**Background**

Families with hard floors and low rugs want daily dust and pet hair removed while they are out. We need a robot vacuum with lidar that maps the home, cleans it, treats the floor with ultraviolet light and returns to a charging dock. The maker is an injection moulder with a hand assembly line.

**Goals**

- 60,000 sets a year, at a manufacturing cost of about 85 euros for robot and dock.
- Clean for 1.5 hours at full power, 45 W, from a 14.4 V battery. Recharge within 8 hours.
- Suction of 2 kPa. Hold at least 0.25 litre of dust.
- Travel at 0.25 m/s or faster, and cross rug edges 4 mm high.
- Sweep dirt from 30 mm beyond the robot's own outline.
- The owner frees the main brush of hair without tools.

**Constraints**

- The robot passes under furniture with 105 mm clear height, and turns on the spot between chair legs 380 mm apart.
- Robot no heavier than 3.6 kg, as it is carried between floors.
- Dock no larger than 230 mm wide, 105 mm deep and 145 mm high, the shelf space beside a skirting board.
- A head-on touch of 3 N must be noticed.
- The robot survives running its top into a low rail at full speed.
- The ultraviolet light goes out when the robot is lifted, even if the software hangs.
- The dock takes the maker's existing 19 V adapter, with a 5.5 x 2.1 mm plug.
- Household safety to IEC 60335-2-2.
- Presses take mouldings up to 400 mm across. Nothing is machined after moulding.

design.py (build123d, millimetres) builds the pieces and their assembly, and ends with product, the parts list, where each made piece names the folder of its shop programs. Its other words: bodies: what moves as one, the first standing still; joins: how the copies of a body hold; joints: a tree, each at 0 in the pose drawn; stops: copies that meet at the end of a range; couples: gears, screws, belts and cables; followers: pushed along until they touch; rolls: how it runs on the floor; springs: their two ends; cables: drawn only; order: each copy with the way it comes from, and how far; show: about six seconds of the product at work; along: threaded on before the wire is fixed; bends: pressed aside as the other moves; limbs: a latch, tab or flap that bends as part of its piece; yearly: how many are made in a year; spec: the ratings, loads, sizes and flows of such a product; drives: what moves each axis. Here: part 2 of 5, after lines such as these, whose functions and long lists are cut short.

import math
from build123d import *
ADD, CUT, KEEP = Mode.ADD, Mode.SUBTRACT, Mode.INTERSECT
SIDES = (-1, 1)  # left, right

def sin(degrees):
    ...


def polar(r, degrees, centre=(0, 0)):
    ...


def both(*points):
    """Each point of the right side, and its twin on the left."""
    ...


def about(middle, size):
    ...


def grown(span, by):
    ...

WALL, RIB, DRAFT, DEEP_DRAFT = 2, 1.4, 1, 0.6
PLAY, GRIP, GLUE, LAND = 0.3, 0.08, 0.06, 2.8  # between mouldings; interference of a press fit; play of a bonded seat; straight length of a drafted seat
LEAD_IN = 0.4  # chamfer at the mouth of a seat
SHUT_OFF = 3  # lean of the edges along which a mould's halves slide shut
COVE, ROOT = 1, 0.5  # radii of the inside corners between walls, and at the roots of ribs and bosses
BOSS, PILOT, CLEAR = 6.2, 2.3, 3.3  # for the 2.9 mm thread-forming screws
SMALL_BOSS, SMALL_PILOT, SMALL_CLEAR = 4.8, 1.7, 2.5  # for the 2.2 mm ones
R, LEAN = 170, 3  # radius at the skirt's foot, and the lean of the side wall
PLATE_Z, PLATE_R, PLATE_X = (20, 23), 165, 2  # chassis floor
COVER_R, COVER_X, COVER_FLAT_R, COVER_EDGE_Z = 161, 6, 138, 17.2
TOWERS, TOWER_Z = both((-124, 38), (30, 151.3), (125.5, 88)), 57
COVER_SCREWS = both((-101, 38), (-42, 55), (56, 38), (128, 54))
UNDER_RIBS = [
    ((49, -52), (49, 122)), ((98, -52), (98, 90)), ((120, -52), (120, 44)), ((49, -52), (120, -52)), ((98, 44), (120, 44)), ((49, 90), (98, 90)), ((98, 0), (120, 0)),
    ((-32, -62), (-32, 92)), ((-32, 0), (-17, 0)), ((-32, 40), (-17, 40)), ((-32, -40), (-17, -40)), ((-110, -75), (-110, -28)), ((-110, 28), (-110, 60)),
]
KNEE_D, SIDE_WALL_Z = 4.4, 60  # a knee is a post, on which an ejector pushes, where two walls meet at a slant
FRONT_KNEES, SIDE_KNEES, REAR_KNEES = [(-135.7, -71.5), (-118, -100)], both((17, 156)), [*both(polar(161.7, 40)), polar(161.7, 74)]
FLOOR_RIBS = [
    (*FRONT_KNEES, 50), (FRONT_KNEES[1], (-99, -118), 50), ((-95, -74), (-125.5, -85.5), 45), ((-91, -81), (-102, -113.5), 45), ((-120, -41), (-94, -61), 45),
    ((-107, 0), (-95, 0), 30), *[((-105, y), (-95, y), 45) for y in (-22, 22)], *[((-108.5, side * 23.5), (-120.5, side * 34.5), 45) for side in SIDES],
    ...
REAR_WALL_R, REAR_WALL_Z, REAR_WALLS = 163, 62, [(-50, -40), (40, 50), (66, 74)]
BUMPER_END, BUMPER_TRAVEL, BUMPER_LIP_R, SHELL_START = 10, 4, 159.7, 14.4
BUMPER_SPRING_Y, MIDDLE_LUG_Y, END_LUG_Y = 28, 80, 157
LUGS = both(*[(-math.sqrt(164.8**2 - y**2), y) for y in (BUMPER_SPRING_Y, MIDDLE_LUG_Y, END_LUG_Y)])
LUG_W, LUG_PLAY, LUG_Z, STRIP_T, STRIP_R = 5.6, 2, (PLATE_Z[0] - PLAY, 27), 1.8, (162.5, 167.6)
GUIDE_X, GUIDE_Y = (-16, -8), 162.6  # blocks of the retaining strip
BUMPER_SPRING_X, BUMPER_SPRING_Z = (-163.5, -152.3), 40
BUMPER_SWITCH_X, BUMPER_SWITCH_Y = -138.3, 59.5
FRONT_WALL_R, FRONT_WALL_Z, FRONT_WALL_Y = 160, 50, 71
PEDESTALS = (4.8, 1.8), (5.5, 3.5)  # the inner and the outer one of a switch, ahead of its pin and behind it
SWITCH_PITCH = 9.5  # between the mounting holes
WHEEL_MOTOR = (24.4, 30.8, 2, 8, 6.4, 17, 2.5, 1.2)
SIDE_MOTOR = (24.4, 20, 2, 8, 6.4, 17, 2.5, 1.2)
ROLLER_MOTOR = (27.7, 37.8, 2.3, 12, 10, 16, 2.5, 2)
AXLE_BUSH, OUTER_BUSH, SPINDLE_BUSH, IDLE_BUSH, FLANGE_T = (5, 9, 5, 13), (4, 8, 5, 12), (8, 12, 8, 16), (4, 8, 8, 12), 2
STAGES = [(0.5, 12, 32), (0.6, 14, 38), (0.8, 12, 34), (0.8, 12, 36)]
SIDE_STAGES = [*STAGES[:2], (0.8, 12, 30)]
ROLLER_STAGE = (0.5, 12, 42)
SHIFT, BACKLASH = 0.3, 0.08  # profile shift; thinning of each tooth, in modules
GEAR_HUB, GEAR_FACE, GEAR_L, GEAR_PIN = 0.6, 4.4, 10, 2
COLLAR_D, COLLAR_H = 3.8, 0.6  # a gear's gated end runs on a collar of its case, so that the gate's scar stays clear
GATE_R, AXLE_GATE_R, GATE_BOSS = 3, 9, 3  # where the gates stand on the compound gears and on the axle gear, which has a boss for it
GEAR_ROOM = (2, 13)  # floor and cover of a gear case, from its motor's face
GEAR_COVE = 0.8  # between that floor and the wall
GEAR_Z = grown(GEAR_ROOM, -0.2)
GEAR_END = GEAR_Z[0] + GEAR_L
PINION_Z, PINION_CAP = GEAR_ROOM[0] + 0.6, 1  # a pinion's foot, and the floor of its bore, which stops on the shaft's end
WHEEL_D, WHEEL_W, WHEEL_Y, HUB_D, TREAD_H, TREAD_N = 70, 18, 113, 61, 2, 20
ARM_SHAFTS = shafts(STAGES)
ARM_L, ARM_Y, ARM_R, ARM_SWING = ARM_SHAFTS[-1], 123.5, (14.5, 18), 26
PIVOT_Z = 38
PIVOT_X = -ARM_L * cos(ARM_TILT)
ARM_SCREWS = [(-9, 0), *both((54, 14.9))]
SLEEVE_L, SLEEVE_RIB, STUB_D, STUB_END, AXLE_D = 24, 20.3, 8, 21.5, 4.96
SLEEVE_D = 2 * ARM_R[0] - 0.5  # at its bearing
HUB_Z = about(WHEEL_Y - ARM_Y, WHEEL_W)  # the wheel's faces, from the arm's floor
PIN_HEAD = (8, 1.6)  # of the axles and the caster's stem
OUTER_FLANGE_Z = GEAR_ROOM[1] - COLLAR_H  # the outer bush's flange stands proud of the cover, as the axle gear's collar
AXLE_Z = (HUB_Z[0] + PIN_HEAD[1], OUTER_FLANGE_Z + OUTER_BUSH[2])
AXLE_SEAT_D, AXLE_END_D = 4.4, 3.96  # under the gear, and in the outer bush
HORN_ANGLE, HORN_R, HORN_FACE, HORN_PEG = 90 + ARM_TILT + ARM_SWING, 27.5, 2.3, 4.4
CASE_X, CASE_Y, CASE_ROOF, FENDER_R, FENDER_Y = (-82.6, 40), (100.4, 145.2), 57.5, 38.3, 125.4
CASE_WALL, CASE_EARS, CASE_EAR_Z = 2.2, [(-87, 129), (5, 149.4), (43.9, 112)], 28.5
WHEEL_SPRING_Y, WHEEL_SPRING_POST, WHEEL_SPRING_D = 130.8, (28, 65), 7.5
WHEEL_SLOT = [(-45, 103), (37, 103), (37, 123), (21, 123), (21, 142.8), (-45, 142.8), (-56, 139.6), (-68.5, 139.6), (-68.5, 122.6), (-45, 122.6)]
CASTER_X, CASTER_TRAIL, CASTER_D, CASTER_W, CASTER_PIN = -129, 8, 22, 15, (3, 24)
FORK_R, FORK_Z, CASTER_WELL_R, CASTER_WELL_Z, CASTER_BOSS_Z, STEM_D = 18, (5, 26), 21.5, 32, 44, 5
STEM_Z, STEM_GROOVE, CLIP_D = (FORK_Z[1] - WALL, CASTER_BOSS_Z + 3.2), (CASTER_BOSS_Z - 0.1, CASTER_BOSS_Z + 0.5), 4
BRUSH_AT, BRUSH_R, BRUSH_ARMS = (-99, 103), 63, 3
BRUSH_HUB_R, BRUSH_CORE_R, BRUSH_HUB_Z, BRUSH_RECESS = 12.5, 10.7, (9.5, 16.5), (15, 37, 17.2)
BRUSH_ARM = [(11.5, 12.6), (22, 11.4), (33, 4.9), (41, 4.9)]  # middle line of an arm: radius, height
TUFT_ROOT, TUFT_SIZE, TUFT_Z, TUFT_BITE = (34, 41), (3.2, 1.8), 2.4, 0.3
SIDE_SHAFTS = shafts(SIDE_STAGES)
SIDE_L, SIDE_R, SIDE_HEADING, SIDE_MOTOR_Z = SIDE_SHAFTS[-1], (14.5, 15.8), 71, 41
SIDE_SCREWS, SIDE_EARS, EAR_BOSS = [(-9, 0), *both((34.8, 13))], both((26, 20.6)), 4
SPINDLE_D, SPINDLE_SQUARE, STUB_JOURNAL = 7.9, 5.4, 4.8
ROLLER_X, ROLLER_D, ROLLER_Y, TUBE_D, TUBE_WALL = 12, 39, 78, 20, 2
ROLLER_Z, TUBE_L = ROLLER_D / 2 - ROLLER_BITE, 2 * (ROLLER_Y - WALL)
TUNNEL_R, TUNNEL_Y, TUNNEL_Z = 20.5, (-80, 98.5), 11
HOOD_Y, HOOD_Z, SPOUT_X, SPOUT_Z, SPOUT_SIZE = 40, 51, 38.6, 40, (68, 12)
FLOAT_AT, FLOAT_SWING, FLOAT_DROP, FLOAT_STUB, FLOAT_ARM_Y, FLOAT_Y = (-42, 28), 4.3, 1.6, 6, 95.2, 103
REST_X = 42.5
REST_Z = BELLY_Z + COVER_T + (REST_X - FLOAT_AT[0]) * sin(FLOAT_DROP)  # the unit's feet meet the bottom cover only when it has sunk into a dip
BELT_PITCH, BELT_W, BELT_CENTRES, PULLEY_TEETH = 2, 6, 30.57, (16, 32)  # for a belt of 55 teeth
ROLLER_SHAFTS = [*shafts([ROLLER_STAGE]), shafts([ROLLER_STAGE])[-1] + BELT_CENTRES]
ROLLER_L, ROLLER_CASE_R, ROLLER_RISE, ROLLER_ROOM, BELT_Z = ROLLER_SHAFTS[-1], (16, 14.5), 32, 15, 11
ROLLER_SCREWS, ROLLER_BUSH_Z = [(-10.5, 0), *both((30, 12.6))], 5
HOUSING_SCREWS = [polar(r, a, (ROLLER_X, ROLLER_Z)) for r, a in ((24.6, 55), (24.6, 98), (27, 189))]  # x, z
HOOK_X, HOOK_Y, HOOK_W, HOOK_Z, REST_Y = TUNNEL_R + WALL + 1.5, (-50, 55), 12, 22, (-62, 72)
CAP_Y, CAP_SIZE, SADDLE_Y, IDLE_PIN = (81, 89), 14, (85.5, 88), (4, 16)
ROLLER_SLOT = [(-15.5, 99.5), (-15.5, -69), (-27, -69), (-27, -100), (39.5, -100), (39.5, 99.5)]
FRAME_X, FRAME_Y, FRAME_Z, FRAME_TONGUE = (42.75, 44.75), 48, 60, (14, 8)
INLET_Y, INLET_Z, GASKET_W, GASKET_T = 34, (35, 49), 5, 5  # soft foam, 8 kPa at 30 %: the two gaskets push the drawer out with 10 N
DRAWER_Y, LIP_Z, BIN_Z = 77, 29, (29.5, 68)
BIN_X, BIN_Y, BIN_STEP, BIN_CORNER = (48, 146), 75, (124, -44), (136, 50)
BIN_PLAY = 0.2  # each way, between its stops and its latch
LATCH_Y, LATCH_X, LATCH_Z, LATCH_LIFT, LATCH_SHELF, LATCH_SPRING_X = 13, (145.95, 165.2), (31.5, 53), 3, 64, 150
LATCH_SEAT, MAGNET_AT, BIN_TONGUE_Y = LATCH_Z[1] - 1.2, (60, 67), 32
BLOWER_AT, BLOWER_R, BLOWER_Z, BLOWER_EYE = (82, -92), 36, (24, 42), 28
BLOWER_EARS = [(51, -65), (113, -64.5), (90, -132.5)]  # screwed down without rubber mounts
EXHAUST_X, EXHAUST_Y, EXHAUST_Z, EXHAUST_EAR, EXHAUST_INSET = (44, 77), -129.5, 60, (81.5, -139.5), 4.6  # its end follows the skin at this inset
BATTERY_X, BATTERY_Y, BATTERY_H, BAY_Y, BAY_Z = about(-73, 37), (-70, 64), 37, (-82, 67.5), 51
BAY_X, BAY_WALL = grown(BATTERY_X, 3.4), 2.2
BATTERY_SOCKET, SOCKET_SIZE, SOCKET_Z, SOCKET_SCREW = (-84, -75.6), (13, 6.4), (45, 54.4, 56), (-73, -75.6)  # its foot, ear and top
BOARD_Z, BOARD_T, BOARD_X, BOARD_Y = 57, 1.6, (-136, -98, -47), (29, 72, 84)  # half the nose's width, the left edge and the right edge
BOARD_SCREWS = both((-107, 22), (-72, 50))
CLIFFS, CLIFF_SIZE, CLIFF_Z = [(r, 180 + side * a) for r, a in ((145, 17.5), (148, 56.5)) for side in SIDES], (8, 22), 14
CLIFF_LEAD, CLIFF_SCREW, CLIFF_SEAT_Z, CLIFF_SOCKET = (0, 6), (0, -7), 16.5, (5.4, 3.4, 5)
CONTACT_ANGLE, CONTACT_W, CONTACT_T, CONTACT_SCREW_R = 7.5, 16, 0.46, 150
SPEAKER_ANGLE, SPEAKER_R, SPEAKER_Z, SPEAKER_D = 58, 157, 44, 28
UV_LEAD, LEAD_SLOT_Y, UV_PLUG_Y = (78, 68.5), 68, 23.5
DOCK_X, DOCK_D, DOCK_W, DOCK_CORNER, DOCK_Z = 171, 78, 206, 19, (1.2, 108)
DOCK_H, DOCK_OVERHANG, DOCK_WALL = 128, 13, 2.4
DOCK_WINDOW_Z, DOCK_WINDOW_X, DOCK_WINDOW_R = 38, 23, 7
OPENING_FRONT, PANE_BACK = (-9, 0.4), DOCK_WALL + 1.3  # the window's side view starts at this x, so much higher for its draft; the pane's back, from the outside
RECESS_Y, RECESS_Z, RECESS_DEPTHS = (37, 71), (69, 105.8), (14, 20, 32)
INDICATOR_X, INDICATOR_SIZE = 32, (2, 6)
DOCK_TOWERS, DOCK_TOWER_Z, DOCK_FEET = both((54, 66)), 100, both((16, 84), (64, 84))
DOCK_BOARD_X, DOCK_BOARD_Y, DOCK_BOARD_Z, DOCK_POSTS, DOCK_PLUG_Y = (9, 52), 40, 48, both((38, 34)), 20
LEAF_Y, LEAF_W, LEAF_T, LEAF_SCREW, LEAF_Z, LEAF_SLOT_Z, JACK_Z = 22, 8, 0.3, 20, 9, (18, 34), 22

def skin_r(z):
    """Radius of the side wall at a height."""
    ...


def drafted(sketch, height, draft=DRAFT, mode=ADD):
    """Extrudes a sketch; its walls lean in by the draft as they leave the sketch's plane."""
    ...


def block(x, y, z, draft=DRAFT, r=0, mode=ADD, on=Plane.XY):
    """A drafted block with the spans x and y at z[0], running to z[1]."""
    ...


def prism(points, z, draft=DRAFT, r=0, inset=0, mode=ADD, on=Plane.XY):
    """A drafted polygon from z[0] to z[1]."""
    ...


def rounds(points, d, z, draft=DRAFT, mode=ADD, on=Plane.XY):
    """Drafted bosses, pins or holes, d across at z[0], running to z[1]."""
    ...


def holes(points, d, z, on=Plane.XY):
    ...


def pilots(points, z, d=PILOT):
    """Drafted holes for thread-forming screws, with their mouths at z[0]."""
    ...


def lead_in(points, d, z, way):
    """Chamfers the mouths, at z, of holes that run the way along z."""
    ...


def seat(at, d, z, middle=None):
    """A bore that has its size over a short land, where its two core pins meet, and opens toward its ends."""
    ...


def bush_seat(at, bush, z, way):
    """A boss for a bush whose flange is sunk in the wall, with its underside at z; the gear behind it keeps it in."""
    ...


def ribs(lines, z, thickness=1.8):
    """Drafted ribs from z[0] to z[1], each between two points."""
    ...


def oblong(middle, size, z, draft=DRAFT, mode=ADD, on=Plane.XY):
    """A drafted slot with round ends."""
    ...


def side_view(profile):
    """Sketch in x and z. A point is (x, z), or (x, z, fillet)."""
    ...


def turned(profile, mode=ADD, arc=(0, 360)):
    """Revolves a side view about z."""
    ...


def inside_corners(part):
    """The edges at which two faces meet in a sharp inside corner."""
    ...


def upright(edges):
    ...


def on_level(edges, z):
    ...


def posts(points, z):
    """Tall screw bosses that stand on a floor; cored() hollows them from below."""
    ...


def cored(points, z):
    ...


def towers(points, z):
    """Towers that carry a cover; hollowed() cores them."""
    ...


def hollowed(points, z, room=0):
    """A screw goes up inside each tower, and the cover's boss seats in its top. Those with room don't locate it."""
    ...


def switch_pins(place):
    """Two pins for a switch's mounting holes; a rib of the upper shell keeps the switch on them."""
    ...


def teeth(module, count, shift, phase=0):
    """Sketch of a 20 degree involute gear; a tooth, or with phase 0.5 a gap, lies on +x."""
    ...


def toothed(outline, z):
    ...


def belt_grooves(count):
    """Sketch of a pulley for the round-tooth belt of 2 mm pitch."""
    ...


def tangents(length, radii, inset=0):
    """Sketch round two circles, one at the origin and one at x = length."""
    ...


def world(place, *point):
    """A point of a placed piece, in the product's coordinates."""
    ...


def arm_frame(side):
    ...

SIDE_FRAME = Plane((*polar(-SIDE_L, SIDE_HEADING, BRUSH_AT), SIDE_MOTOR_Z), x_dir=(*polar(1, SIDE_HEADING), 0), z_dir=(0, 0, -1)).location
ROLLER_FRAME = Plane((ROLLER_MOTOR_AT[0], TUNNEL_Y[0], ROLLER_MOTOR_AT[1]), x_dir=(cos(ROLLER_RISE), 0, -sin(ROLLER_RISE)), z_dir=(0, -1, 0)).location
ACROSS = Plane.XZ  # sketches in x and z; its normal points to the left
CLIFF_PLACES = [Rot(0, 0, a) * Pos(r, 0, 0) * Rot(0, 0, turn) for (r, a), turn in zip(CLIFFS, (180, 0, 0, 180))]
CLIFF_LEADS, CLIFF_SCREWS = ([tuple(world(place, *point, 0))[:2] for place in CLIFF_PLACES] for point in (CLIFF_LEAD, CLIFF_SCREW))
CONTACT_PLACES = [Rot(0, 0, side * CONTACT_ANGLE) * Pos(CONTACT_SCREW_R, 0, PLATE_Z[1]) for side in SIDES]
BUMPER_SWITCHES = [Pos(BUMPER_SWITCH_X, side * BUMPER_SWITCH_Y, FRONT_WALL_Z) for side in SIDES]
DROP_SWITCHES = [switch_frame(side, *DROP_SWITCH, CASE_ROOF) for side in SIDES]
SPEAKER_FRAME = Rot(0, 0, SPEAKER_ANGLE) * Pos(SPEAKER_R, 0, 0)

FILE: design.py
def chassis_frame():
    """The chassis's floor with the ribs, walls and posts that stand on it, still solid, and rounded where they meet."""
    low, top = PLATE_Z
    with BuildPart() as frame:
        rounds([(PLATE_X, 0)], 2 * PLATE_R, PLATE_Z, 0)

        # Ribs and walls
        ribs(UNDER_RIBS, (low, low - 7), 1.6)
        for z in sorted({rib[2] for rib in FLOOR_RIBS}):
            ribs([rib[:2] for rib in FLOOR_RIBS if rib[2] == z], (top, z), WALL + 0.2)
        for arc in REAR_WALLS:
            with BuildPart():
                turned([(REAR_WALL_R - 2.6, top), (REAR_WALL_R, top), (REAR_WALL_R - 0.45, REAR_WALL_Z), (REAR_WALL_R - 2.15, REAR_WALL_Z)], arc=arc)
                prism([(0, 0), *(polar(2 * R, a) for a in grown(arc, -0.05))], (top, REAR_WALL_Z), DEEP_DRAFT, mode=KEEP)
        for points, z in ((FRONT_KNEES, FRONT_WALL_Z), (SIDE_KNEES, SIDE_WALL_Z), (REAR_KNEES, REAR_WALL_Z)):
            rounds(points, KNEE_D, (top, z), DEEP_DRAFT)

        # Front wall with the pedestals of the bumper's switches
        with BuildPart():
            with Locations((COVER_X, 0)):
                turned([(FRONT_WALL_R - 2.6, top), (FRONT_WALL_R, top), (FRONT_WALL_R - 0.4, FRONT_WALL_Z), (FRONT_WALL_R - 2.2, FRONT_WALL_Z)], arc=(140, 220))
            block((-R, 0), about(0, 2 * FRONT_WALL_Y), (top, FRONT_WALL_Z), mode=KEEP)
        for side in SIDES:
            for pin, (ahead, behind) in zip(about(BUMPER_SWITCH_Y, SWITCH_PITCH), PEDESTALS):
                block((BUMPER_SWITCH_X - ahead, BUMPER_SWITCH_X + behind), about(side * pin, 3.2), (top, FRONT_WALL_Z), DEEP_DRAFT)

        # Battery bay
        with BuildPart() as bay:
            block(BAY_X, BAY_Y, (top, BAY_Z), r=4)
            fillet(bay.edges().group_by(Axis.Z)[-1], COVE + BAY_WALL)

        # Rails, guides and stops of the drawer
        for y in (BIN_STEP[1] + 16, BIN_Y - 14):
            block((BIN_X[0] + 5, 130), about(y, WALL), (top, BIN_Z[0]))
        stop = BIN_X[0] + (BIN_Z[1] - top) * sin(DEEP_DRAFT) - BIN_PLAY
        block((stop - 2.6, 134), (BIN_Y + 0.1, BIN_Y + 2.7), (top, 66), DEEP_DRAFT)
        block((stop - 2.6, 95), (BIN_STEP[1] - 2.7, BIN_STEP[1] - 0.1), (top, 66), DEEP_DRAFT)
        block((BIN_STEP[0] + 2, 136), (-BIN_Y - 2.7, -BIN_Y - 0.1), (top, 66), DEEP_DRAFT)
        for y in ((BIN_STEP[1] - 2, -INLET_Y - GASKET_W - 0.5), (FRAME_Y, LEAD_SLOT_Y - 2.5), (LEAD_SLOT_Y + 2.5, BIN_Y + 2)):
            block((stop - 2.6, stop), y, (top, FRAME_Z), DEEP_DRAFT)

        # Speaker holder
        with Locations(SPEAKER_FRAME):
            block((0, WALL + 0.2), (-17, 17), (top, SPEAKER_Z + 10), DEEP_DRAFT)
            oblong((0, SPEAKER_Z + 12), (SPEAKER_D - 4, SPEAKER_D + 20), (-1, 4), 0, CUT, Plane.YZ)
            block((-4, 1), (-1, 1), (top, SPEAKER_Z - SPEAKER_D / 2))

        # Bosses, posts and towers
        rounds(COVER_SCREWS, BOSS, (top, LIP_Z))
        rounds(BOARD_SCREWS[2:], BOSS, (BOARD_Z, BAY_Z), -DRAFT)
        posts(BOARD_SCREWS[:2], (top, BOARD_Z))
        posts(BLOWER_EARS, (top, BLOWER_Z[1] - WALL))
        towers(TOWERS, (low, TOWER_Z))

        fillet(upright(inside_corners(frame.part)), COVE)
        for z in (low, top, BAY_Z):
            fillet(on_level(inside_corners(frame.part), z), ROOT)
    return frame.part


def make_chassis():
    low, top = PLATE_Z
    side_ears = [tuple(world(SIDE_FRAME, x, y, 0))[:2] for x, y in SIDE_EARS]
    case_ears = both(*CASE_EARS)
    contact_screws = [tuple(place.position)[:2] for place in CONTACT_PLACES]
    with BuildPart() as chassis:
        # Rear lip under the drawer, then the floor with its walls
        turned([(R - 6, low), (skin_r(low), low), (skin_r(LIP_Z), LIP_Z), (skin_r(LIP_Z) - WALL, LIP_Z), (R - WALL - 0.6, top, COVE), (R - 6, top)], arc=(-35, 35))
        block((100, R + 9), about(0, 2 * (DRAWER_Y - PLAY)), (low, 40), mode=KEEP)
        add(chassis_frame())
        block((LATCH_X[1] + 0.05, R - 2), about(0, 14), (top, LIP_Z), DEEP_DRAFT)  # keeper of the bin latch
        with Locations(*CONTACT_PLACES):
            block((10, 25), about(0, CONTACT_W + 2 * PLAY), (0, 10), -DRAFT, mode=CUT)
        rounds(contact_screws, SMALL_BOSS, (low, low - 4.5))
        holes(contact_screws, SMALL_PILOT, (low - 4.5, top))

        # Seats of the bumper's springs, and pins for its switches
        for side, place in zip(SIDES, BUMPER_SWITCHES):
            y, x = side * BUMPER_SPRING_Y, BUMPER_SPRING_X[1]
            with BuildPart():
                block((x - 0.2, x + 2), about(y, 11.6), (top, BUMPER_SPRING_Z + 5), DEEP_DRAFT)
                block((x - 2.6, x + 1), about(y, 2), (top, BUMPER_SPRING_Z - 3.3), DEEP_DRAFT)
                for cheek in SIDES:  # a funnel for the spring's free end
                    prism([(x + dx, y + cheek * dy) for dx, dy in ((1, 3.1), (-0.8, 3.1), (-2.8, 4.8), (-2.8, 6), (-0.8, 5.2), (1, 5.2))], (top, BUMPER_SPRING_Z + 3), DEEP_DRAFT)
            switch_pins(place)

        # Caster well, and the battery's room in its bay
        with Locations((CASTER_X, 0)):
            roof, foot = CASTER_WELL_Z + 2.2, CASTER_WELL_R + 2.2
            turned([(0, low), (foot + COVE, low), (foot + COVE, top), (foot, top, ROOT), (CASTER_WELL_R + 2, roof, 3), (5, roof, COVE), (4.8, CASTER_BOSS_Z), (0, CASTER_BOSS_Z)])
            turned([(0, low), (CASTER_WELL_R, low), (CASTER_WELL_R - 0.2, CASTER_WELL_Z, 1), (3.1, CASTER_WELL_Z), (2.6, CASTER_WELL_Z + 0.5), (2.6, CASTER_BOSS_Z - LEAD_IN), (2.6 + LEAD_IN, CASTER_BOSS_Z), (0, CASTER_BOSS_Z)], CUT)
        with BuildPart(mode=CUT) as room:
            block(grown(BAY_X, -BAY_WALL), grown(BAY_Y, -BAY_WALL), (low, BAY_Z - BAY_WALL), r=1.8)
            fillet(room.edges().group_by(Axis.Z)[-1], COVE)
        block(*(about(middle, size + PLAY) for middle, size in zip(BATTERY_SOCKET, SOCKET_SIZE)), (BAY_Z - 4, BAY_Z), 0, mode=CUT)
        rounds([SOCKET_SCREW], SMALL_BOSS, (BAY_Z, SOCKET_Z[1]))
        holes([SOCKET_SCREW], SMALL_PILOT, (BAY_Z - 3, SOCKET_Z[1]))

        with BuildPart(mode=CUT):  # openings
            prism(ROLLER_SLOT, PLATE_Z, 0)
            for y in REST_Y:
                block((30, REST_X + 1.2), about(y, 10), PLATE_Z, 0)
            for at, d in ((BRUSH_AT, 18), (BLOWER_AT, 38), (UV_LEAD, 10)):
                rounds([at], d, PLATE_Z, 0)
            with Locations(*CLIFF_PLACES):  # the sensors' sockets stand up through the floor
                block(*(about(middle, size + 2 * PLAY) for middle, size in zip(CLIFF_LEAD, CLIFF_SOCKET)), PLATE_Z, 0)
            for x, y in LUGS:  # the notches' ends stop the bumper; their side play lets it rock, so that one switch trips first
                inner, outer = LUG_W / 2 + LUG_PLAY, LUG_W / 2 + (9 if abs(y) == END_LUG_Y else LUG_PLAY)
                block((-R, x + LUG_W / 2 + BUMPER_TRAVEL), (y - math.copysign(inner, y), y + math.copysign(outer, y)), PLATE_Z, 0)
            for side in SIDES:
                prism([(x, side * y) for x, y in WHEEL_SLOT], PLATE_Z, 0)
                block((GUIDE_X[0], GUIDE_X[1] + BUMPER_TRAVEL + 0.4), (side * (GUIDE_Y - PLAY), side * R), PLATE_Z, 0)

        # Lower halves of the pivot bearings; the wheel cases close them
        for side in SIDES:
            inner, outer = about(side * (CASE_Y[0] + CASE_WALL / 2 + 0.1), CASE_WALL), about(side * (CASE_Y[1] - CASE_WALL / 2 - 0.1), CASE_WALL)
            for (x, z), d, width, y in (((PIVOT_X, PIVOT_Z), SLEEVE_D, 22, inner), ((PIVOT_X, PIVOT_Z), STUB_D, 6.4, outer), (FLOAT_AT, FLOAT_STUB, 5, inner)):
                with BuildPart():
                    block(about(x, width), y, (top, z), DEEP_DRAFT)
                    holes([(x, z)], d + PLAY, (-R, R), ACROSS)
        rounds(case_ears, BOSS, (top, CASE_EAR_Z))
        holes(case_ears, PILOT, (low, CASE_EAR_Z))

        # Grooves of the throat frame
        for side in SIDES:
            with BuildPart():
                block(grown(FRAME_X, 2.5), (side * (FRAME_Y - 2.6), side * (FRAME_Y + 2.6)), (top, FRAME_Z), DEEP_DRAFT)
                block(grown(FRAME_X, 0.05), about(0, 2 * FRAME_Y + PLAY), (top, FRAME_Z), -DEEP_DRAFT, mode=CUT)
            block(grown(FRAME_X, 0.05), about(side * FRAME_TONGUE[0], FRAME_TONGUE[1] + PLAY), PLATE_Z, 0, mode=CUT)

        # Low bosses, and the holes in bosses, posts and towers
        holes(COVER_SCREWS, PILOT, (low, LIP_Z))
        rounds([*side_ears, EXHAUST_EAR], BOSS, (top, top + EAR_BOSS))
        holes([*side_ears, EXHAUST_EAR], PILOT, (low, top + EAR_BOSS))
        rounds(CLIFF_SCREWS, SMALL_BOSS, (top, top + WALL))
        holes(CLIFF_SCREWS, SMALL_PILOT, (low, top + WALL))
        holes(BOARD_SCREWS[2:], PILOT, (BAY_Z - 1, BOARD_Z))
        ear = BLOWER_Z[1] - WALL
        cored(BOARD_SCREWS[:2], (low, BOARD_Z))
        cored(BLOWER_EARS[::2], (low, ear))
        rounds(BLOWER_EARS[1:2], 3.4, (ear - WALL, low), -DEEP_DRAFT, CUT)
        rounds(BLOWER_EARS[1:2], CLEAR - PLAY, (ear, ear + 1.8), 3)  # the ear under the duct sits on a pin
        hollowed(TOWERS[:2], (low, TOWER_Z))
        hollowed(TOWERS[2:], (low, TOWER_Z), 0.45)
        with Locations(*CLIFF_PLACES):
            oblong((0, 0), [s + 2 * RIB for s in CLIFF_SIZE], (low, low - 3), DRAFT)
            oblong((0, 0), [s + 0.2 for s in CLIFF_SIZE], (low, low - 3), 0, CUT)
    return chassis.part


# Dock


def dock_plan(inset=0, front=0, flare=0):
    """The dock's outline under its cap; with flare its ends close in toward the front."""
    x, half = (front + inset, DOCK_D - inset), DOCK_W / 2 - inset
    near, far = (half + (end - DOCK_WINDOW_X) * sin(flare) for end in x)
    with BuildSketch(Plane.XY.offset(DOCK_Z[1])) as plan:
        Polygon((x[0], -near), (x[1], -far), (x[1], far), (x[0], near), align=None)
        fillet(plan.vertices(), DOCK_CORNER - inset)
    return plan.sketch


def within_dock(inset, floor=0, flare=0):
    """The dock body's drafted shape, or what lies further in than inset."""
    with BuildPart() as solid:
        drafted(dock_plan(inset, 0, flare), floor - DOCK_Z[1], DEEP_DRAFT)
    return solid.part


def dock_opening(more, top, mode, *corner):
    """Side view of the window, run right across the dock."""
    low, rear, (front, rise) = DOCK_WINDOW_Z - more, DOCK_WINDOW_X + more, OPENING_FRONT
    extrude(side_view([(front, low + rise), (rear - 0.7, low, DOCK_WINDOW_R + more), (rear, DOCK_Z[1], *corner), (front, top)]), DOCK_W, both=True, mode=mode)


def pane_outline(mode):
    dock_opening(-0.15, DOCK_Z[1] - OPENING_FRONT[1], mode, DOCK_WINDOW_R)


def make_dock_body():
    floor = DOCK_Z[0] + DOCK_WALL
    with BuildPart() as body:
        add(within_dock(0, DOCK_Z[0]))
        fillet(body.edges().group_by(Axis.Z)[0], 1.5)
        add(within_dock(DOCK_WALL, floor), mode=CUT)
        fillet(inside_corners(body.part), DOCK_WALL / 2)
        dock_opening(0, DOCK_Z[1], CUT)
        sill = DOCK_WINDOW_Z + OPENING_FRONT[1]
        prism([(DOCK_WALL, sill), (DOCK_WALL + 1, sill - 1), (DOCK_WALL + 1, sill)], about(0, DOCK_W - 2 * DOCK_CORNER), 0, mode=CUT, on=ACROSS)  # clears the root of the window's flange
        towers(DOCK_TOWERS, (DOCK_Z[0], DOCK_TOWER_Z))
        hollowed(DOCK_TOWERS, (DOCK_Z[0], DOCK_TOWER_Z))
        posts(DOCK_POSTS, (floor, DOCK_BOARD_Z))
        cored(DOCK_POSTS, (DOCK_Z[0], DOCK_BOARD_Z))
        rounds(both((LEAF_SCREW, LEAF_Y)), BOSS, (LEAF_Z, floor), -DRAFT)
        holes(both((LEAF_SCREW, LEAF_Y)), SMALL_PILOT, (floor - 1.4, LEAF_Z))
        for side in SIDES:
            for cheek in SIDES:  # they keep the contact leaf from turning
                block((LEAF_SCREW - 11, LEAF_SCREW - 5), about(side * LEAF_Y + cheek * (LEAF_W / 2 + 1), RIB), (floor, LEAF_Z + 2))
            block(about(side * LEAF_Y, LEAF_W + 2), LEAF_SLOT_Z, (-1, 4), 0, 1, CUT, Plane.YZ)
        fillet(on_level(inside_corners(body.part), floor), ROOT)
        holes([(0, JACK_Z)], 8.1, (DOCK_D - 5, DOCK_D), Plane.YZ)
        holes(DOCK_FEET, 8.6, (DOCK_Z[0], 2.2))
    return body.part


def dock_recess(more, mode):
    """The window's recess with its two sloping pockets, which the lidar knows the dock by."""
    (inner, outer), z, (middle, foot, head) = RECESS_Y, grown(RECESS_Z, more), RECESS_DEPTHS
    with BuildPart(mode=Mode.PRIVATE) as recess:
        block(grown((-outer, outer), more), z, (-1, middle + more), on=Plane.YZ)
        for side in SIDES:
            block(sorted((side * (inner - more), side * (outer + more))), z, (-1, head + 5), on=Plane.YZ)
        prism([(foot + more - 1, z[0] - 3), (head + more + 1, z[1] + 3), (60, z[1] + 3), (60, z[0] - 3)], (-DOCK_W, DOCK_W), 0, mode=CUT, on=ACROSS)
        corners = recess.edges() - recess.edges().group_by(Axis.X)[0] - inside_corners(recess.part)
        fillet(corners.filter_by_position(Axis.Z, 0, DOCK_Z[1] - 1), COVE + more)  # its back stays square under the cap
    add(recess.part, mode=mode)


def make_dock_window():
    with BuildPart() as pane:
        add(within_dock(0.2, flare=DRAFT))
        pane_outline(KEEP)
        with BuildPart():  # flange behind the body's wall
            add(within_dock(DOCK_WALL))
            block(about(0, DOCK_W - 2 * DOCK_CORNER - 4), about(DOCK_WINDOW_Z, 7), (DOCK_WALL + 4, 0), 0, mode=KEEP, on=Plane.YZ)
        add(within_dock(PANE_BACK, flare=DRAFT), mode=CUT)
        fillet(inside_corners(pane.part).sort_by(SortBy.LENGTH)[-1], ROOT)
        with BuildPart():
            dock_recess(WALL, ADD)
            add(within_dock(PANE_BACK - 0.5), mode=KEEP)
        fillet(inside_corners(pane.part).filter_by_position(Axis.Z, RECESS_Z[0] - 2 * WALL, DOCK_Z[1] - 1), COVE)
        dock_recess(0, CUT)
    return pane.part


def make_dock_cap():
    low = DOCK_Z[1]
    with BuildPart() as cap:
        drafted(dock_plan(0, -DOCK_OVERHANG), DOCK_H - low)
        fillet(cap.edges().group_by(Axis.Z)[-1], 1.5)
        drafted(dock_plan(WALL, -DOCK_OVERHANG), DOCK_H - WALL - low, mode=CUT)
        fillet(inside_corners(cap.part), COVE)
        oblong((INDICATOR_X, 0), INDICATOR_SIZE, (DOCK_H - WALL, DOCK_H), 0, CUT)
        with BuildPart():  # gussets in the window's rounded upper corners
            r = DOCK_WINDOW_R - PLAY
            for side in SIDES:
                block((DOCK_WINDOW_X - r + 1.5, DOCK_WINDOW_X - 0.15), (side * (DOCK_W / 2 - WALL + 0.1), side * (DOCK_W / 2 - 0.1)), (low, low - r / 2))
            holes([(DOCK_WINDOW_X - r, low - r)], 2 * r, (-DOCK_W, DOCK_W), ACROSS)
        block((1, 2.8), about(0, DOCK_W - 2 * DOCK_CORNER), (DOCK_H - WALL, low), DEEP_DRAFT)  # holds the window down
        rounds(DOCK_TOWERS, BOSS, (DOCK_TOWER_Z, DOCK_H - WALL), -DEEP_DRAFT)
        fillet(on_level(inside_corners(cap.part), DOCK_H - WALL), ROOT)
        holes(DOCK_TOWERS, PILOT, (DOCK_TOWER_Z, DOCK_H - WALL))
    return cap.part


# Gear trains. A case's origin lies on its motor's face, x runs along the train and z into the case.


def pinion(stage, motor):
    module, count, _ = stage
    with BuildPart() as gear:
        toothed(teeth(module, count, SHIFT), (0, GEAR_FACE + 0.4))
        rounds([(0, 0)], 4.8, (GEAR_FACE + 0.4, motor[3] - PINION_Z + PINION_CAP), DEEP_DRAFT)
        holes([(0, 0)], motor[2] - GRIP, (0, motor[3] - PINION_Z))
        lead_in([(0, 0)], motor[2] - GRIP, 0, 1)
    return gear.part


def make_motor_pinion():
    return pinion(STAGES[0], WHEEL_MOTOR)


def make_roller_pinion():
    return pinion(ROLLER_STAGE, ROLLER_MOTOR)


def gear_wheel(stage, z, hub_d, cored_from):
    """A toothed rim whose web is cored from one face."""
    module, _, count = stage
    toothed(teeth(module, count, -SHIFT, 0.5), z)
    rim_r, depth = module * (count / 2 - 1.55) - 1.6, 2.2
    span = (z[0], z[0] + depth) if cored_from < 0 else (z[1] - depth, z[1])
    if rim_r - hub_d / 2 > 1.2:
        turned([(hub_d / 2, span[0]), (rim_r, span[0]), (rim_r, span[1]), (hub_d / 2, span[1])], CUT)


def compound_gear(driven, driving):
    """The wheel of one stage with the pinion of the next."""
    face = GEAR_HUB + GEAR_FACE
    with BuildPart() as gear:
        gear_wheel(driven, (GEAR_HUB, face), 5.4, -1)
        toothed(teeth(driving[0], driving[1], SHIFT), (face, GEAR_L))
        rounds([(0, 0)], 4.4, (0, GEAR_L), 0)
        holes([(0, 0)], GEAR_PIN + 0.15, (0, GEAR_L))
    return gear.part


def make_first_gear():
    return compound_gear(*STAGES[:2])


def make_second_gear():
    return compound_gear(*STAGES[1:3])


def make_third_gear():
    return compound_gear(*STAGES[2:])


def make_axle_gear():
    with BuildPart() as gear:
        gear_wheel(STAGES[3], (GEAR_L - GEAR_FACE, GEAR_L), 10, 1)
        rounds([(0, 0)], 8.8, (0, GEAR_L), 0)
        rounds([(AXLE_GATE_R, 0)], GATE_BOSS, (GEAR_L - GEAR_FACE, GEAR_L), 0)
        seat((0, 0), AXLE_SEAT_D - GRIP, (0, GEAR_L))
    return gear.part

def make_brush_gear():
    """Last gear of the side brush drive with its spindle; the origin lies on the motor's face."""
    low, end = GEAR_Z[0], SIDE_MOTOR_Z - BRUSH_HUB_Z[0] - WALL
    square = SIDE_MOTOR_Z - BRUSH_HUB_Z[1] - 0.4
    with BuildPart() as gear:
        gear_wheel(SIDE_STAGES[2], (low + GEAR_HUB, low + GEAR_HUB + GEAR_FACE), 9.4, -1)
        turned([(0, 0), (STUB_JOURNAL / 2 - 0.3, 0), (STUB_JOURNAL / 2, 0.3), (STUB_JOURNAL / 2, low), (4.4, low), (4.4, low + 5), (4.3, GEAR_Z[1]), (SPINDLE_D / 2, GEAR_Z[1]), (SPINDLE_D / 2, square - 3), (SPINDLE_D / 2 - 0.1, square), (0, square)])
        block(about(0, SPINDLE_SQUARE), about(0, SPINDLE_SQUARE), (square, end), DEEP_DRAFT, 0.5)
        rounds([(0, 0)], 2.9, (0, end - 9), DEEP_DRAFT, CUT)
        holes([(0, 0)], PILOT, (end - 9, end))
    return gear.part


def gear_case(length, radii, screws, depth):
    """A floor that carries the motor, and a wall with the cover's screw bosses."""
    floor = GEAR_ROOM[0]
    drafted(tangents(length, radii), depth, DEEP_DRAFT)
    with BuildSketch(Plane.XY.offset(floor)) as room:
        add(tangents(length, radii, WALL))
        with Locations(*screws):
            Circle(SMALL_BOSS / 2, mode=CUT)
        with Locations((screws[0][0] - 3, 0)):
            Rectangle(6, RIB + 1, mode=CUT)
    with BuildPart(mode=Mode.PRIVATE) as hollow:
        drafted(room.sketch, depth - floor, -DEEP_DRAFT)
        fillet(on_level(hollow.edges(), floor), GEAR_COVE)
    add(hollow.part, mode=CUT)
    rounds(screws, SMALL_PILOT + 0.5, (depth - 5.6, 0), -DEEP_DRAFT, CUT)
    pilots(screws, (depth, depth - 5.6), SMALL_PILOT)


def motor_seat(motor):
    holes([(0, 0)], motor[4] + 0.1, (0, GEAR_ROOM[0]))
    holes(both((0, motor[5] / 2)), motor[6] + 0.3, (0, GEAR_ROOM[0]))


def floor_seats(pins):
    """Holes for the gear pins, and a collar for the second gear, whose gated end lies on the floor."""
    top = GEAR_ROOM[0] + COLLAR_H
    rounds(pins[1:2], COLLAR_D, (GEAR_ROOM[0], top), 0)
    holes(pins, GEAR_PIN + 0.02, (0, top))


def gear_cover(length, radii, screws, pins, depth):
    """A flat cover with a locating lip at each end, blind seats for the gear pins, and a collar for every other gear."""
    pins = [(x, 0) for x in pins]
    extrude(Pos(0, 0, depth) * tangents(length, radii, 0.15), WALL)
    holes(screws, SMALL_CLEAR, (depth, depth + WALL))
    rounds(pins, 4.8, (depth + WALL, depth + 4.3), 0)
    rounds(pins[::2], COLLAR_D, (depth, depth - COLLAR_H), 0)
    for seats, mouth in ((pins[::2], depth - COLLAR_H), (pins[1::2], depth)):
        holes(seats, GEAR_PIN + 0.02, (mouth, depth + 3.3))
        lead_in(seats, GEAR_PIN + 0.02, mouth, 1)
    for x, r, arc in ((0, radii[0], (115, 150)), (0, radii[0], (210, 245)), (length, radii[1], (-50, 50))):
        with Locations((x, 0)):
            turned([(r - WALL - 0.9, depth), (r - WALL, depth), (r - WALL - 0.1, depth - 0.6), (r - WALL - 0.9, depth - 0.6)], arc=arc)


# Wheel module


def make_left_arm():
    """Gear case of the left wheel, which is its swing arm too."""
    pins, floor = [(x, 0) for x in ARM_SHAFTS[1:-1]], GEAR_ROOM[0]
    with BuildPart() as arm:
        gear_case(ARM_L, ARM_R, ARM_SCREWS, GEAR_ROOM[1])
        can = WHEEL_MOTOR[0] / 2
        turned([(can + 0.1, 0), (ARM_R[0], 0), (ARM_R[0] - 0.3, -SLEEVE_L), (can + 0.4, -SLEEVE_L)])  # motor sleeve and inner pivot
        fillet(on_level(inside_corners(arm.part), 0).sort_by(SortBy.LENGTH)[-1], ROOT)
        holes(pins[:1], GEAR_PIN + 0.02, (-ROOT, 0))
        motor_seat(WHEEL_MOTOR)
        with Locations(Rot(0, 0, HORN_ANGLE)):
            for z in (floor + 1.4, -1):
                prism([(ARM_R[0] - 1, -HORN_FACE), (HORN_R + 3, -HORN_FACE), (HORN_R + 3, 2.8), (ARM_R[0] - 3, 7)], (0, z), DEEP_DRAFT)
            block((ARM_R[0] - 1, HORN_R - 2.5), (-HORN_FACE, 1), (-1, -14), DEEP_DRAFT)  # finger for the drop stop and switch
            rounds([(HORN_R, 0)], HORN_PEG, (floor, GEAR_ROOM[1] - 1), DEEP_DRAFT)
        with Locations(Rot(0, 0, 14)):
            block((ARM_R[0] - 1, ARM_R[0] + 4), about(0, WALL), (0, -SLEEVE_RIB), DEEP_DRAFT)  # its end runs on the wheel case's inner wall
        rounds(pins[1:], 4.6, (0, -1.1), 0)
        floor_seats(pins)
        with Locations((ARM_L, 0)):
            turned([(13, 0), (14.4, 0), (14.3, -3), (13.1, -3)])  # dust lip
        fillet(on_level(inside_corners(arm.part), 0).filter_by_position(Axis.X, 2 * ARM_R[0], R), ROOT)
        bush_seat((ARM_L, 0), AXLE_BUSH, floor - FLANGE_T, -1)
        fillet(on_level(inside_corners(arm.part), 0).sort_by(SortBy.LENGTH)[-1], ROOT)
    return arm.part


def make_right_arm():
    return mirror(make_left_arm(), Plane.XZ)


def make_arm_cover():
    depth = GEAR_ROOM[1]
    with BuildPart() as cover:
        gear_cover(ARM_L, ARM_R, ARM_SCREWS, ARM_SHAFTS[1:-1], depth)
        turned([(0, depth + WALL), (STUB_D / 2 + 1.6, depth + WALL), (STUB_D / 2 + 1.5, STUB_END - 2.6), (STUB_D / 2, STUB_END - 2.6), (STUB_D / 2, STUB_END - 0.4), (STUB_D / 2 - 0.4, STUB_END), (0, STUB_END)])
        rounds([(0, 0)], 4.6, (depth, STUB_END - WALL), mode=CUT)
        bush_seat((ARM_L, 0), OUTER_BUSH, OUTER_FLANGE_Z + FLANGE_T, 1)
    return cover.part


HUB_RIM = [(HUB_D / 2 - 0.2, HUB_Z[0]), (HUB_D / 2, sum(HUB_Z) / 2), (HUB_D / 2 - 0.2, HUB_Z[1])]  # its crown keys the tyre


def make_wheel_hub():
    """The origin lies on the arm's floor; the dish opens toward the arm."""
    (face, edge), r = HUB_Z, HUB_D / 2
    with BuildPart() as hub:
        turned([(4.3, face), *HUB_RIM, (r - WALL, edge), (r - WALL - 0.3, face + WALL), (16.9, face + WALL), (16.6, edge), (15.3, edge), (15, face + WALL), (6.2, face + WALL), (6.2, face + 3.6), (5, face + 3.6), (4.8, -3.3), (0, -3.3), (0, AXLE_Z[0]), (4.3, AXLE_Z[0])])
        seat((0, 0), AXLE_D - GRIP, (AXLE_Z[0], -3.3), sum(HUB_Z) / 2)
        with PolarLocations(0, 6):
            block((4.5, r - 1), about(0, RIB), (face + WALL, edge - 4), DEEP_DRAFT)
    return hub.part


def make_tyre():
    (face, edge), r, middle = HUB_Z, WHEEL_D / 2, sum(HUB_Z) / 2
    step = 360 / TREAD_N
    with BuildPart() as tyre:
        turned([(r - 1.4, face), (r - 0.4, face + 1), (r, middle), (r - 0.4, edge - 1), (r - 1.4, edge), *HUB_RIM[::-1]])
        for z, start in ((face, step / 2), (edge, 0)):
            with PolarLocations(0, TREAD_N, start):
                block((r - TREAD_H, r + 1), about(0, 4), (middle, z), -2, mode=CUT)
    return tyre.part


def headed_pin(d, head, shank):
    """Side view of a pin whose head (diameter, height) lies below the span of its shank."""
    (across, high), (start, end) = head, shank
    return [(0, start - high), (across / 2 - 0.4, start - high), (across / 2, start - high + 0.4), (across / 2, start), (d / 2, start), (d / 2, end - 0.5), (d / 2 - 0.3, end), (0, end)]


def axle_profile():
    """The gear's seat is stepped down, so that its knurl passes the inner bush, and the gear stops on the step."""
    start, end, journal, seat_r, end_r = GEAR_Z[0], GEAR_END, AXLE_D / 2, AXLE_SEAT_D / 2, AXLE_END_D / 2
    steps = [(journal, start), (seat_r, start), (seat_r, end - 0.7), (end_r, end - 0.3)]
    return headed_pin(AXLE_D, PIN_HEAD, AXLE_Z)[:5] + steps + headed_pin(AXLE_END_D, PIN_HEAD, AXLE_Z)[5:]


def make_wheel_axle():
    """Knurled where the hub and the gear are pressed on."""
    with BuildPart() as axle:
        turned(axle_profile())
    return axle.part


def wheel_room(inset):
    """The wheel case's outside, or with an inset its room: a tunnel for the arm and a fender over the wheel."""
    (front, rear), (inner, outer), foot = CASE_X, CASE_Y, PLATE_Z[1]
    r = COVE + CASE_WALL - inset
    with BuildPart() as room:
        prism([(front, inner), (rear, inner), (rear, outer), (front + 6.6, outer), (front, outer - 5.4)], (foot, CASE_ROOF - inset * 0.9), DEEP_DRAFT, r + 0.5, inset)
        fillet(room.edges().group_by(Axis.Z)[-1], r)
        with BuildPart() as fender:
            with BuildSketch(ACROSS) as arc:
                with Locations((0, WHEEL_D / 2)):
                    Circle(FENDER_R - inset * 0.9)
            extrude(arc.sketch, -R)
            block((front, rear + 9), grown((inner, FENDER_Y + 0.5), -inset), (foot, 80), DEEP_DRAFT, mode=KEEP)
            fillet(fender.edges().filter_by(GeomType.ELLIPSE), r)
    return room.part


def bearing_notches():
    """Upper halves of the pivot bearings of the right arm and of the roller unit, run out through the wheel case's walls."""
    foot = PLATE_Z[1]
    with BuildPart() as notches:
        for (x, z), d, y, way in (((PIVOT_X, PIVOT_Z), SLEEVE_D, CASE_Y[0], 1), ((PIVOT_X, PIVOT_Z), STUB_D, CASE_Y[1], -1), (FLOAT_AT, FLOAT_STUB, CASE_Y[0], 1)):
            r = (d + PLAY) / 2
            flare = r + (z - foot) * sin(SHUT_OFF)
            with BuildSketch(ACROSS.offset(-y - way * 5)):
                with Locations((x, z)):
                    Circle(r)
                Polygon((x - flare, foot), (x + flare, foot), (x + r, z), (x - r, z), align=None)
            extrude(amount=way * 30)
    return notches.part


def make_right_wheel_case():
    foot, under = PLATE_Z[1], CASE_ROOF - 0.9 * CASE_WALL
    with BuildPart() as case:
        add(wheel_room(0))
        fillet(inside_corners(case.part), COVE)
        rounds(CASE_EARS, 9.6, (foot, CASE_EAR_Z + WALL))
        add(wheel_room(CASE_WALL), mode=CUT)
        rounds(CASE_EARS, BOSS + 0.3, (foot, CASE_EAR_Z), mode=CUT)
        holes(CASE_EARS, CLEAR, (CASE_EAR_Z, CASE_EAR_Z + WALL))
        add(bearing_notches(), mode=CUT)
        block((CASE_X[0] + CASE_WALL + 0.4, PIVOT_X + HORN_FACE), (ARM_Y - 15, ARM_Y + 4.2), (under - 1, CASE_ROOF), 0, mode=CUT)  # its rear edge is the drop stop
        block((CASE_X[0] + CASE_WALL + 0.4, PIVOT_X - 8), (ARM_Y, ARM_Y + GEAR_ROOM[1]), (under - 1, CASE_ROOF), 0, mode=CUT)  # the horn's peg passes here
        block((-4, 4), (ARM_Y + 0.3, ARM_Y + 2), (under + 0.5, WHEEL_D / 2 + ARM_R[1]), 0)  # the robot's weight rests here
        rounds([(WHEEL_SPRING_POST[0], WHEEL_SPRING_Y)], HORN_PEG + 0.2, (CASE_ROOF, WHEEL_SPRING_POST[1] + 4.5))
        block((WHEEL_SPRING_POST[0] + 1, WHEEL_SPRING_POST[0] + 9), about(WHEEL_SPRING_Y, RIB + 0.4), (CASE_ROOF - COVE, WHEEL_SPRING_POST[1] - 1.5))
        ribs([((PIVOT_X - 16, CASE_Y[0] + 1.5), (PIVOT_X + 16, CASE_Y[0] + 1.5))], (under - COVE, CASE_ROOF + 4.5))  # bridges the pivot's notch
        switch_pins(DROP_SWITCHES[1])
    return case.part


def make_left_wheel_case():
    return mirror(make_right_wheel_case(), Plane.XZ)


def wheel_spring_ends(side):
    """Where the spring's hooks leave the horn's peg and the case's post."""
    x, y = polar(HORN_R, HORN_ANGLE)
    horn = world(arm_frame(side), x, -side * y, WHEEL_SPRING_Y - ARM_Y)
    post = Vector(WHEEL_SPRING_POST[0], side * WHEEL_SPRING_Y, WHEEL_SPRING_POST[1])
    way = (post - horn).normalized() * (HORN_PEG / 2 + 0.1)
    return horn + way, post - way


# Coil springs: wire, outside diameter, fitted length, free length, active coils
WHEEL_SPRING = (0.9, WHEEL_SPRING_D, (wheel_spring_ends(1)[1] - wheel_spring_ends(1)[0]).length, 62, 55)  # its hooks reach on round the pegs
BUMPER_SPRING = (0.4, 6, BUMPER_SPRING_X[1] - BUMPER_SPRING_X[0], 15, 6)
LATCH_SPRING = (0.45, 6, LATCH_SHELF - LATCH_SEAT, 16, 7)


def sleeve(bore, outside, length):
    with BuildPart() as tube:
        turned([(bore / 2, 0), (outside / 2, 0), (outside / 2, length), (bore / 2, length)])
    return tube.part


def coil(wire, outside, length, *_):
    return sleeve(outside - 2 * wire, outside, length)


def make_wheel_spring():
    return coil(*WHEEL_SPRING)


def make_bumper_spring():
    return coil(*BUMPER_SPRING)


def make_latch_spring():
    return coil(*LATCH_SPRING)


# Caster, from the floor under its swivel


def caster_pocket(more, mode):
    block((CASTER_TRAIL - CASTER_D / 2 - 1.6 - more, 30), grown(about(0, CASTER_W + 1), more), (0, FORK_Z[1] - WALL + more), DEEP_DRAFT, mode=mode)


def make_caster_fork():
    low, top = FORK_Z
    with BuildPart() as fork:
        turned([(0, low), (FORK_R - 5, low, 6), (FORK_R - 0.3, low + 8, 14), (FORK_R, top), (0, top)])
        with BuildPart(mode=CUT):
            turned([(0, low + WALL), (FORK_R - 6, low + WALL, 4), (FORK_R - WALL - 0.3, low + 8.6, 12), (FORK_R - WALL, top), (0, top)])
            caster_pocket(1.6, CUT)
        caster_pocket(0, CUT)
        rounds([(0, 0)], 9.4, (top - 0.5, CASTER_WELL_Z))
        holes([(0, 0)], STEM_D - GRIP, (top - WALL, CASTER_WELL_Z))
        holes([(CASTER_TRAIL, CASTER_D / 2)], CASTER_PIN[0] - GRIP, (-20, 20), ACROSS)
    return fork.part


def make_caster_roller():
    r, half = CASTER_D / 2, CASTER_W / 2
    with BuildPart() as roller:
        half_section = [(0, half), (3.4, half), (3.6, 1.2), (r - 3.5, 1.2), (r - 3.3, half - 0.5), (r - 1.4, half - 0.5), (r, 2, 9)]
        turned(half_section + [(p[0], -p[1], *p[2:]) for p in half_section[::-1]])
        seat((0, 0), CASTER_PIN[0] + 0.15, (-half, half))
    return roller.part


def make_caster_stem():
    (low, top), r = STEM_GROOVE, CLIP_D / 2
    with BuildPart() as stem:
        turned(headed_pin(STEM_D, PIN_HEAD, STEM_Z))
        turned([(r, low), (STEM_D, low), (STEM_D, top), (r, top)], CUT)
    return stem.part


# Side brush


def make_brush_case():
    with BuildPart() as case:
        gear_case(SIDE_L, SIDE_R, SIDE_SCREWS, GEAR_ROOM[1])
        motor_seat(SIDE_MOTOR)
        rounds([(SIDE_SHAFTS[2], 0)], 4.6, (0, -1.1), 0)
        floor_seats([(x, 0) for x in SIDE_SHAFTS[1:-1]])
        holes([(SIDE_L, 0)], STUB_JOURNAL + 0.15, (0, GEAR_ROOM[0]))
    return case.part


def make_brush_case_cover():
    depth, boss = GEAR_ROOM[1], SIDE_MOTOR_Z - PLATE_Z[1] - EAR_BOSS
    with BuildPart() as cover:
        gear_cover(SIDE_L, SIDE_R, SIDE_SCREWS, SIDE_SHAFTS[1:-1], depth)
        for x, y in SIDE_EARS:
            oblong((x, y - math.copysign(3, y)), (10, 16), (depth, depth + WALL), 0)
        rounds(SIDE_EARS, 9.4, (depth, boss - WALL), 0)
        holes(SIDE_EARS, BOSS + 0.1, (boss, depth + WALL))  # the chassis's bosses locate the drive
        holes(SIDE_EARS, CLEAR, (boss - WALL, boss))
        bush_seat((SIDE_L, 0), SPINDLE_BUSH, depth + FLANGE_T, 1)
    return cover.part


BRUSH_RIM = [(BRUSH_CORE_R - 1.6, BRUSH_HUB_Z[0]), (BRUSH_CORE_R - 0.3, BRUSH_HUB_Z[0] + 1.5), (BRUSH_CORE_R, BRUSH_ARM[0][1]), (BRUSH_CORE_R - 0.3, BRUSH_HUB_Z[1])]  # its crown keys the arms' ring


def make_side_brush():
    """The hard hub, from the floor under its spindle."""
    (low, top), r = BRUSH_HUB_Z, BRUSH_CORE_R
    with BuildPart() as hub:
        turned([(CLEAR / 2, low), *BRUSH_RIM, (r - 1.8, top), (r - 2, low + WALL), (5.6, low + WALL), (5.5, top), (CLEAR / 2, top)])
        block(about(0, SPINDLE_SQUARE + 0.1), about(0, SPINDLE_SQUARE + 0.1), (top, low + WALL), DEEP_DRAFT, 0.4, CUT)
    return hub.part


def make_brush_arms():
    """A soft ring with three arched arms, moulded over the hub; an arm folds away from a wall or a sill under 1 N."""
    top, r = BRUSH_HUB_Z[1], BRUSH_HUB_R
    with BuildPart() as arm:
        upper = [(x, z + 1.1, 8) if 0 < k < 3 else (x, z + 1.1) for k, (x, z) in enumerate(BRUSH_ARM)]
        lower = [(x, z - 1.1, 8) for x, z in BRUSH_ARM[1:2]] + [(BRUSH_ARM[2][0] - 2, BRUSH_ARM[2][1]), (BRUSH_ARM[2][0], TUFT_Z), (BRUSH_ARM[3][0], TUFT_Z)]
        extrude(side_view(upper + lower[::-1] + [(BRUSH_ARM[0][0], BRUSH_ARM[0][1] - 1.1)]), 4, both=True)
        prism([(0, -2.2), (28, -2.2), (32, -2.8), (50, -2.8), (50, 2.8), (32, 2.8), (28, 2.2), (0, 2.2)], (0, top), 0, mode=KEEP)
        block((TUFT_ROOT[0], 50), about(0, TUFT_SIZE[0] + 0.04), (0, TUFT_Z + TUFT_SIZE[1]), 0, mode=CUT)
    with BuildPart() as brush:
        turned([(r - 0.1, BRUSH_RIM[1][1]), (r, BRUSH_ARM[0][1]), (r - 0.1, top), *BRUSH_RIM[:0:-1]])
        with PolarLocations(0, BRUSH_ARMS):
            add(arm.part)
    return brush.part


# Roller unit


def tunnel(more, y):
    """The roller's tunnel with the hood that leads to the throat; more is added all round."""
    with BuildPart() as solid:
        r, foot = TUNNEL_R + more, TUNNEL_Z
        with BuildSketch(ACROSS) as section:
            with Locations((ROLLER_X, ROLLER_Z)):
                Circle(r)
            Polygon((ROLLER_X - r - 0.15, foot), (ROLLER_X + r + 0.15, foot), (ROLLER_X + r, ROLLER_Z), (ROLLER_X - r, ROLLER_Z), align=None)
        extrude(section.sketch, R, both=True)
        block((-R, R), y, (foot, 60), DEEP_DRAFT, mode=KEEP)
        with BuildPart() as hood:
            corner = COVE + 0.9 * more
            block((ROLLER_X + 2 - more, ROLLER_X + r + 0.4), grown((-HOOD_Y, HOOD_Y), more - WALL), (foot, HOOD_Z - WALL + more), DEEP_DRAFT, corner + 0.5)
            fillet(hood.edges().group_by(Axis.Z)[-1], corner)
    return solid.part


def make_roller_housing():
    (left, right), r, foot = TUNNEL_Y, TUNNEL_R + WALL, TUNNEL_Z
    rear = ROLLER_X + r
    with BuildPart() as housing:
        with BuildPart() as outside:
            add(tunnel(WALL, (left - 5, right)))
            fillet(inside_corners(outside.part), COVE)
            for x, z in HOUSING_SCREWS:
                rounds([(x, z)], SMALL_BOSS - 0.1, (-left + 5, -left - 7), 0, on=ACROSS)
                block(about(x, SMALL_BOSS), (left - 5, left + 7.1), (z, foot), -DRAFT)
            block((HOUSING_SCREWS[2][0], ROLLER_X), (left - 5, left + 6), (foot, foot + 2.4))
            block((-R, R), (-R, left), (0, 70), 0, mode=CUT)
        add(tunnel(0, (left - 9, right - WALL)), mode=CUT)
        holes(HOUSING_SCREWS, SMALL_PILOT, (-left, -left - 5.6), ACROSS)
        oblong((0, SPOUT_Z), [size + 2 * WALL for size in SPOUT_SIZE], (SPOUT_X, rear - 0.5), -DRAFT, on=Plane.YZ)
        oblong((0, SPOUT_Z), SPOUT_SIZE, (SPOUT_X, rear - 4), DRAFT, CUT, Plane.YZ)
        with BuildPart():  # saddle of the end cap
            add(tunnel(1, (left, right - 1)))
            block((-R, R), SADDLE_Y, (45, foot), DEEP_DRAFT, mode=KEEP)
            block(about(ROLLER_X, CAP_SIZE + 0.2), (0, R), (ROLLER_Z + CAP_SIZE / 2 + 0.1, foot), -DRAFT, mode=CUT)
        fillet(inside_corners(housing.part).filter_by_position(Axis.Y, CAP_Y[0], R).filter_by(lambda edge: edge.length > TUNNEL_R), COVE)
        x, z = FLOAT_AT
        with BuildPart():  # arm of the right pivot
            prism([(x - 4, z - 4), (ROLLER_X - r - 4, z - 4), (ROLLER_X - r + 1, z - 10), (ROLLER_X - r + 8, z + 7), (x - 4, z + 4)], (-right + 0.4, -right + 5), 0, on=ACROSS)
            block((-R, R), (FLOAT_ARM_Y, R), (foot, HOOD_Z), mode=KEEP)
            add(tunnel(1, (left, right - 1)), mode=CUT)
        rounds([FLOAT_AT], FLOAT_STUB, (-right + 0.4, -FLOAT_Y), 0, on=ACROSS)
        holes([FLOAT_AT], 2.6, (-right + 1, -FLOAT_Y), ACROSS)
        for y in REST_Y:  # the unit hangs on the bottom cover when the robot is lifted
            block((rear - 1, REST_X), about(y, 8), (REST_Z, REST_Z + 2.4), 0)
        for y in HOOK_Y:  # catches of the guard
            for side in SIDES:
                block((ROLLER_X + side * (r - 1), ROLLER_X + side * (r + 1.3)), about(y, HOOK_W), (foot, HOOK_Z), DEEP_DRAFT)
    return housing.part


def in_roller_case(x, z):
    """A point of the side view, in the roller gear case's own frame."""
    return tuple(world(ROLLER_FRAME.inverse(), x, TUNNEL_Y[0], z))[:2]


def make_roller_case():
    floor, screws, pivot = GEAR_ROOM[0], [in_roller_case(*p) for p in HOUSING_SCREWS], in_roller_case(*FLOAT_AT)
    with BuildPart() as case:
        with BuildSketch() as plate:  # closes the tunnel's left end
            with Locations((ROLLER_L, 0)):
                Circle(TUNNEL_R + WALL)
            with Locations(*screws):
                Circle(3.6)
            Polygon(*[in_roller_case(x, z) for x, z in ((-30, TUNNEL_Z), (-30, -20), (60, -20), (60, TUNNEL_Z))], align=None, mode=CUT)
            with Locations((pivot[0] * 0.75, pivot[1] * 0.75)):
                SlotCenterPoint((0, 0), (pivot[0] / 4, pivot[1] / 4), 9)
        extrude(plate.sketch, floor)
        gear_case(ROLLER_L, ROLLER_CASE_R, ROLLER_SCREWS, ROLLER_ROOM)
        motor_seat(ROLLER_MOTOR)
        holes(screws, SMALL_CLEAR, (0, floor))
        holes([(ROLLER_SHAFTS[1], 0)], GEAR_PIN + 0.02, (0, floor))
        rounds([(ROLLER_L, 0)], SPINDLE_BUSH[3] + 0.4, (floor, ROLLER_BUSH_Z))
        seat((ROLLER_L, 0), SPINDLE_BUSH[1] - GRIP, (0, ROLLER_BUSH_Z))
        end = FLOAT_Y + TUNNEL_Y[0]
        with Locations(pivot):
            turned([(0, 0), (4.3, 0), (4.3, floor), (4, end - 3), (FLOAT_STUB / 2, end - 3), (FLOAT_STUB / 2 - 0.04, end - 0.4), (FLOAT_STUB / 2 - 0.4, end), (0, end)])
        rounds([pivot], 3.5, (0, end), mode=CUT)
    return case.part


def make_roller_case_cover():
    with BuildPart() as cover:
        extrude(Pos(0, 0, ROLLER_ROOM) * tangents(ROLLER_L, ROLLER_CASE_R, 0.15), WALL)
        holes(ROLLER_SCREWS, SMALL_CLEAR, (ROLLER_ROOM, ROLLER_ROOM + WALL))
        pin, mouth = [(ROLLER_SHAFTS[1], 0)], ROLLER_ROOM - COLLAR_H
        rounds(pin, COLLAR_D, (ROLLER_ROOM, mouth), 0)
        holes(pin, GEAR_PIN + 0.02, (mouth, ROLLER_ROOM + 1.1))
        lead_in(pin, GEAR_PIN + 0.02, mouth, 1)
        holes([(ROLLER_L, 0)], STUB_JOURNAL + 0.15, (ROLLER_ROOM, ROLLER_ROOM + WALL))
    return cover.part


def make_gear_pulley():
    low, top = GEAR_Z[0], ROLLER_ROOM - COLLAR_H - 0.2
    face = low + GEAR_HUB + GEAR_FACE
    with BuildPart() as gear:
        gear_wheel(ROLLER_STAGE, (low + GEAR_HUB, face), 6, -1)
        toothed(belt_grooves(PULLEY_TEETH[0]), (face, top))
        rounds([(0, 0)], 4.4, (low, top), 0)
        holes([(0, 0)], GEAR_PIN + 0.15, (low, top))
    return gear.part
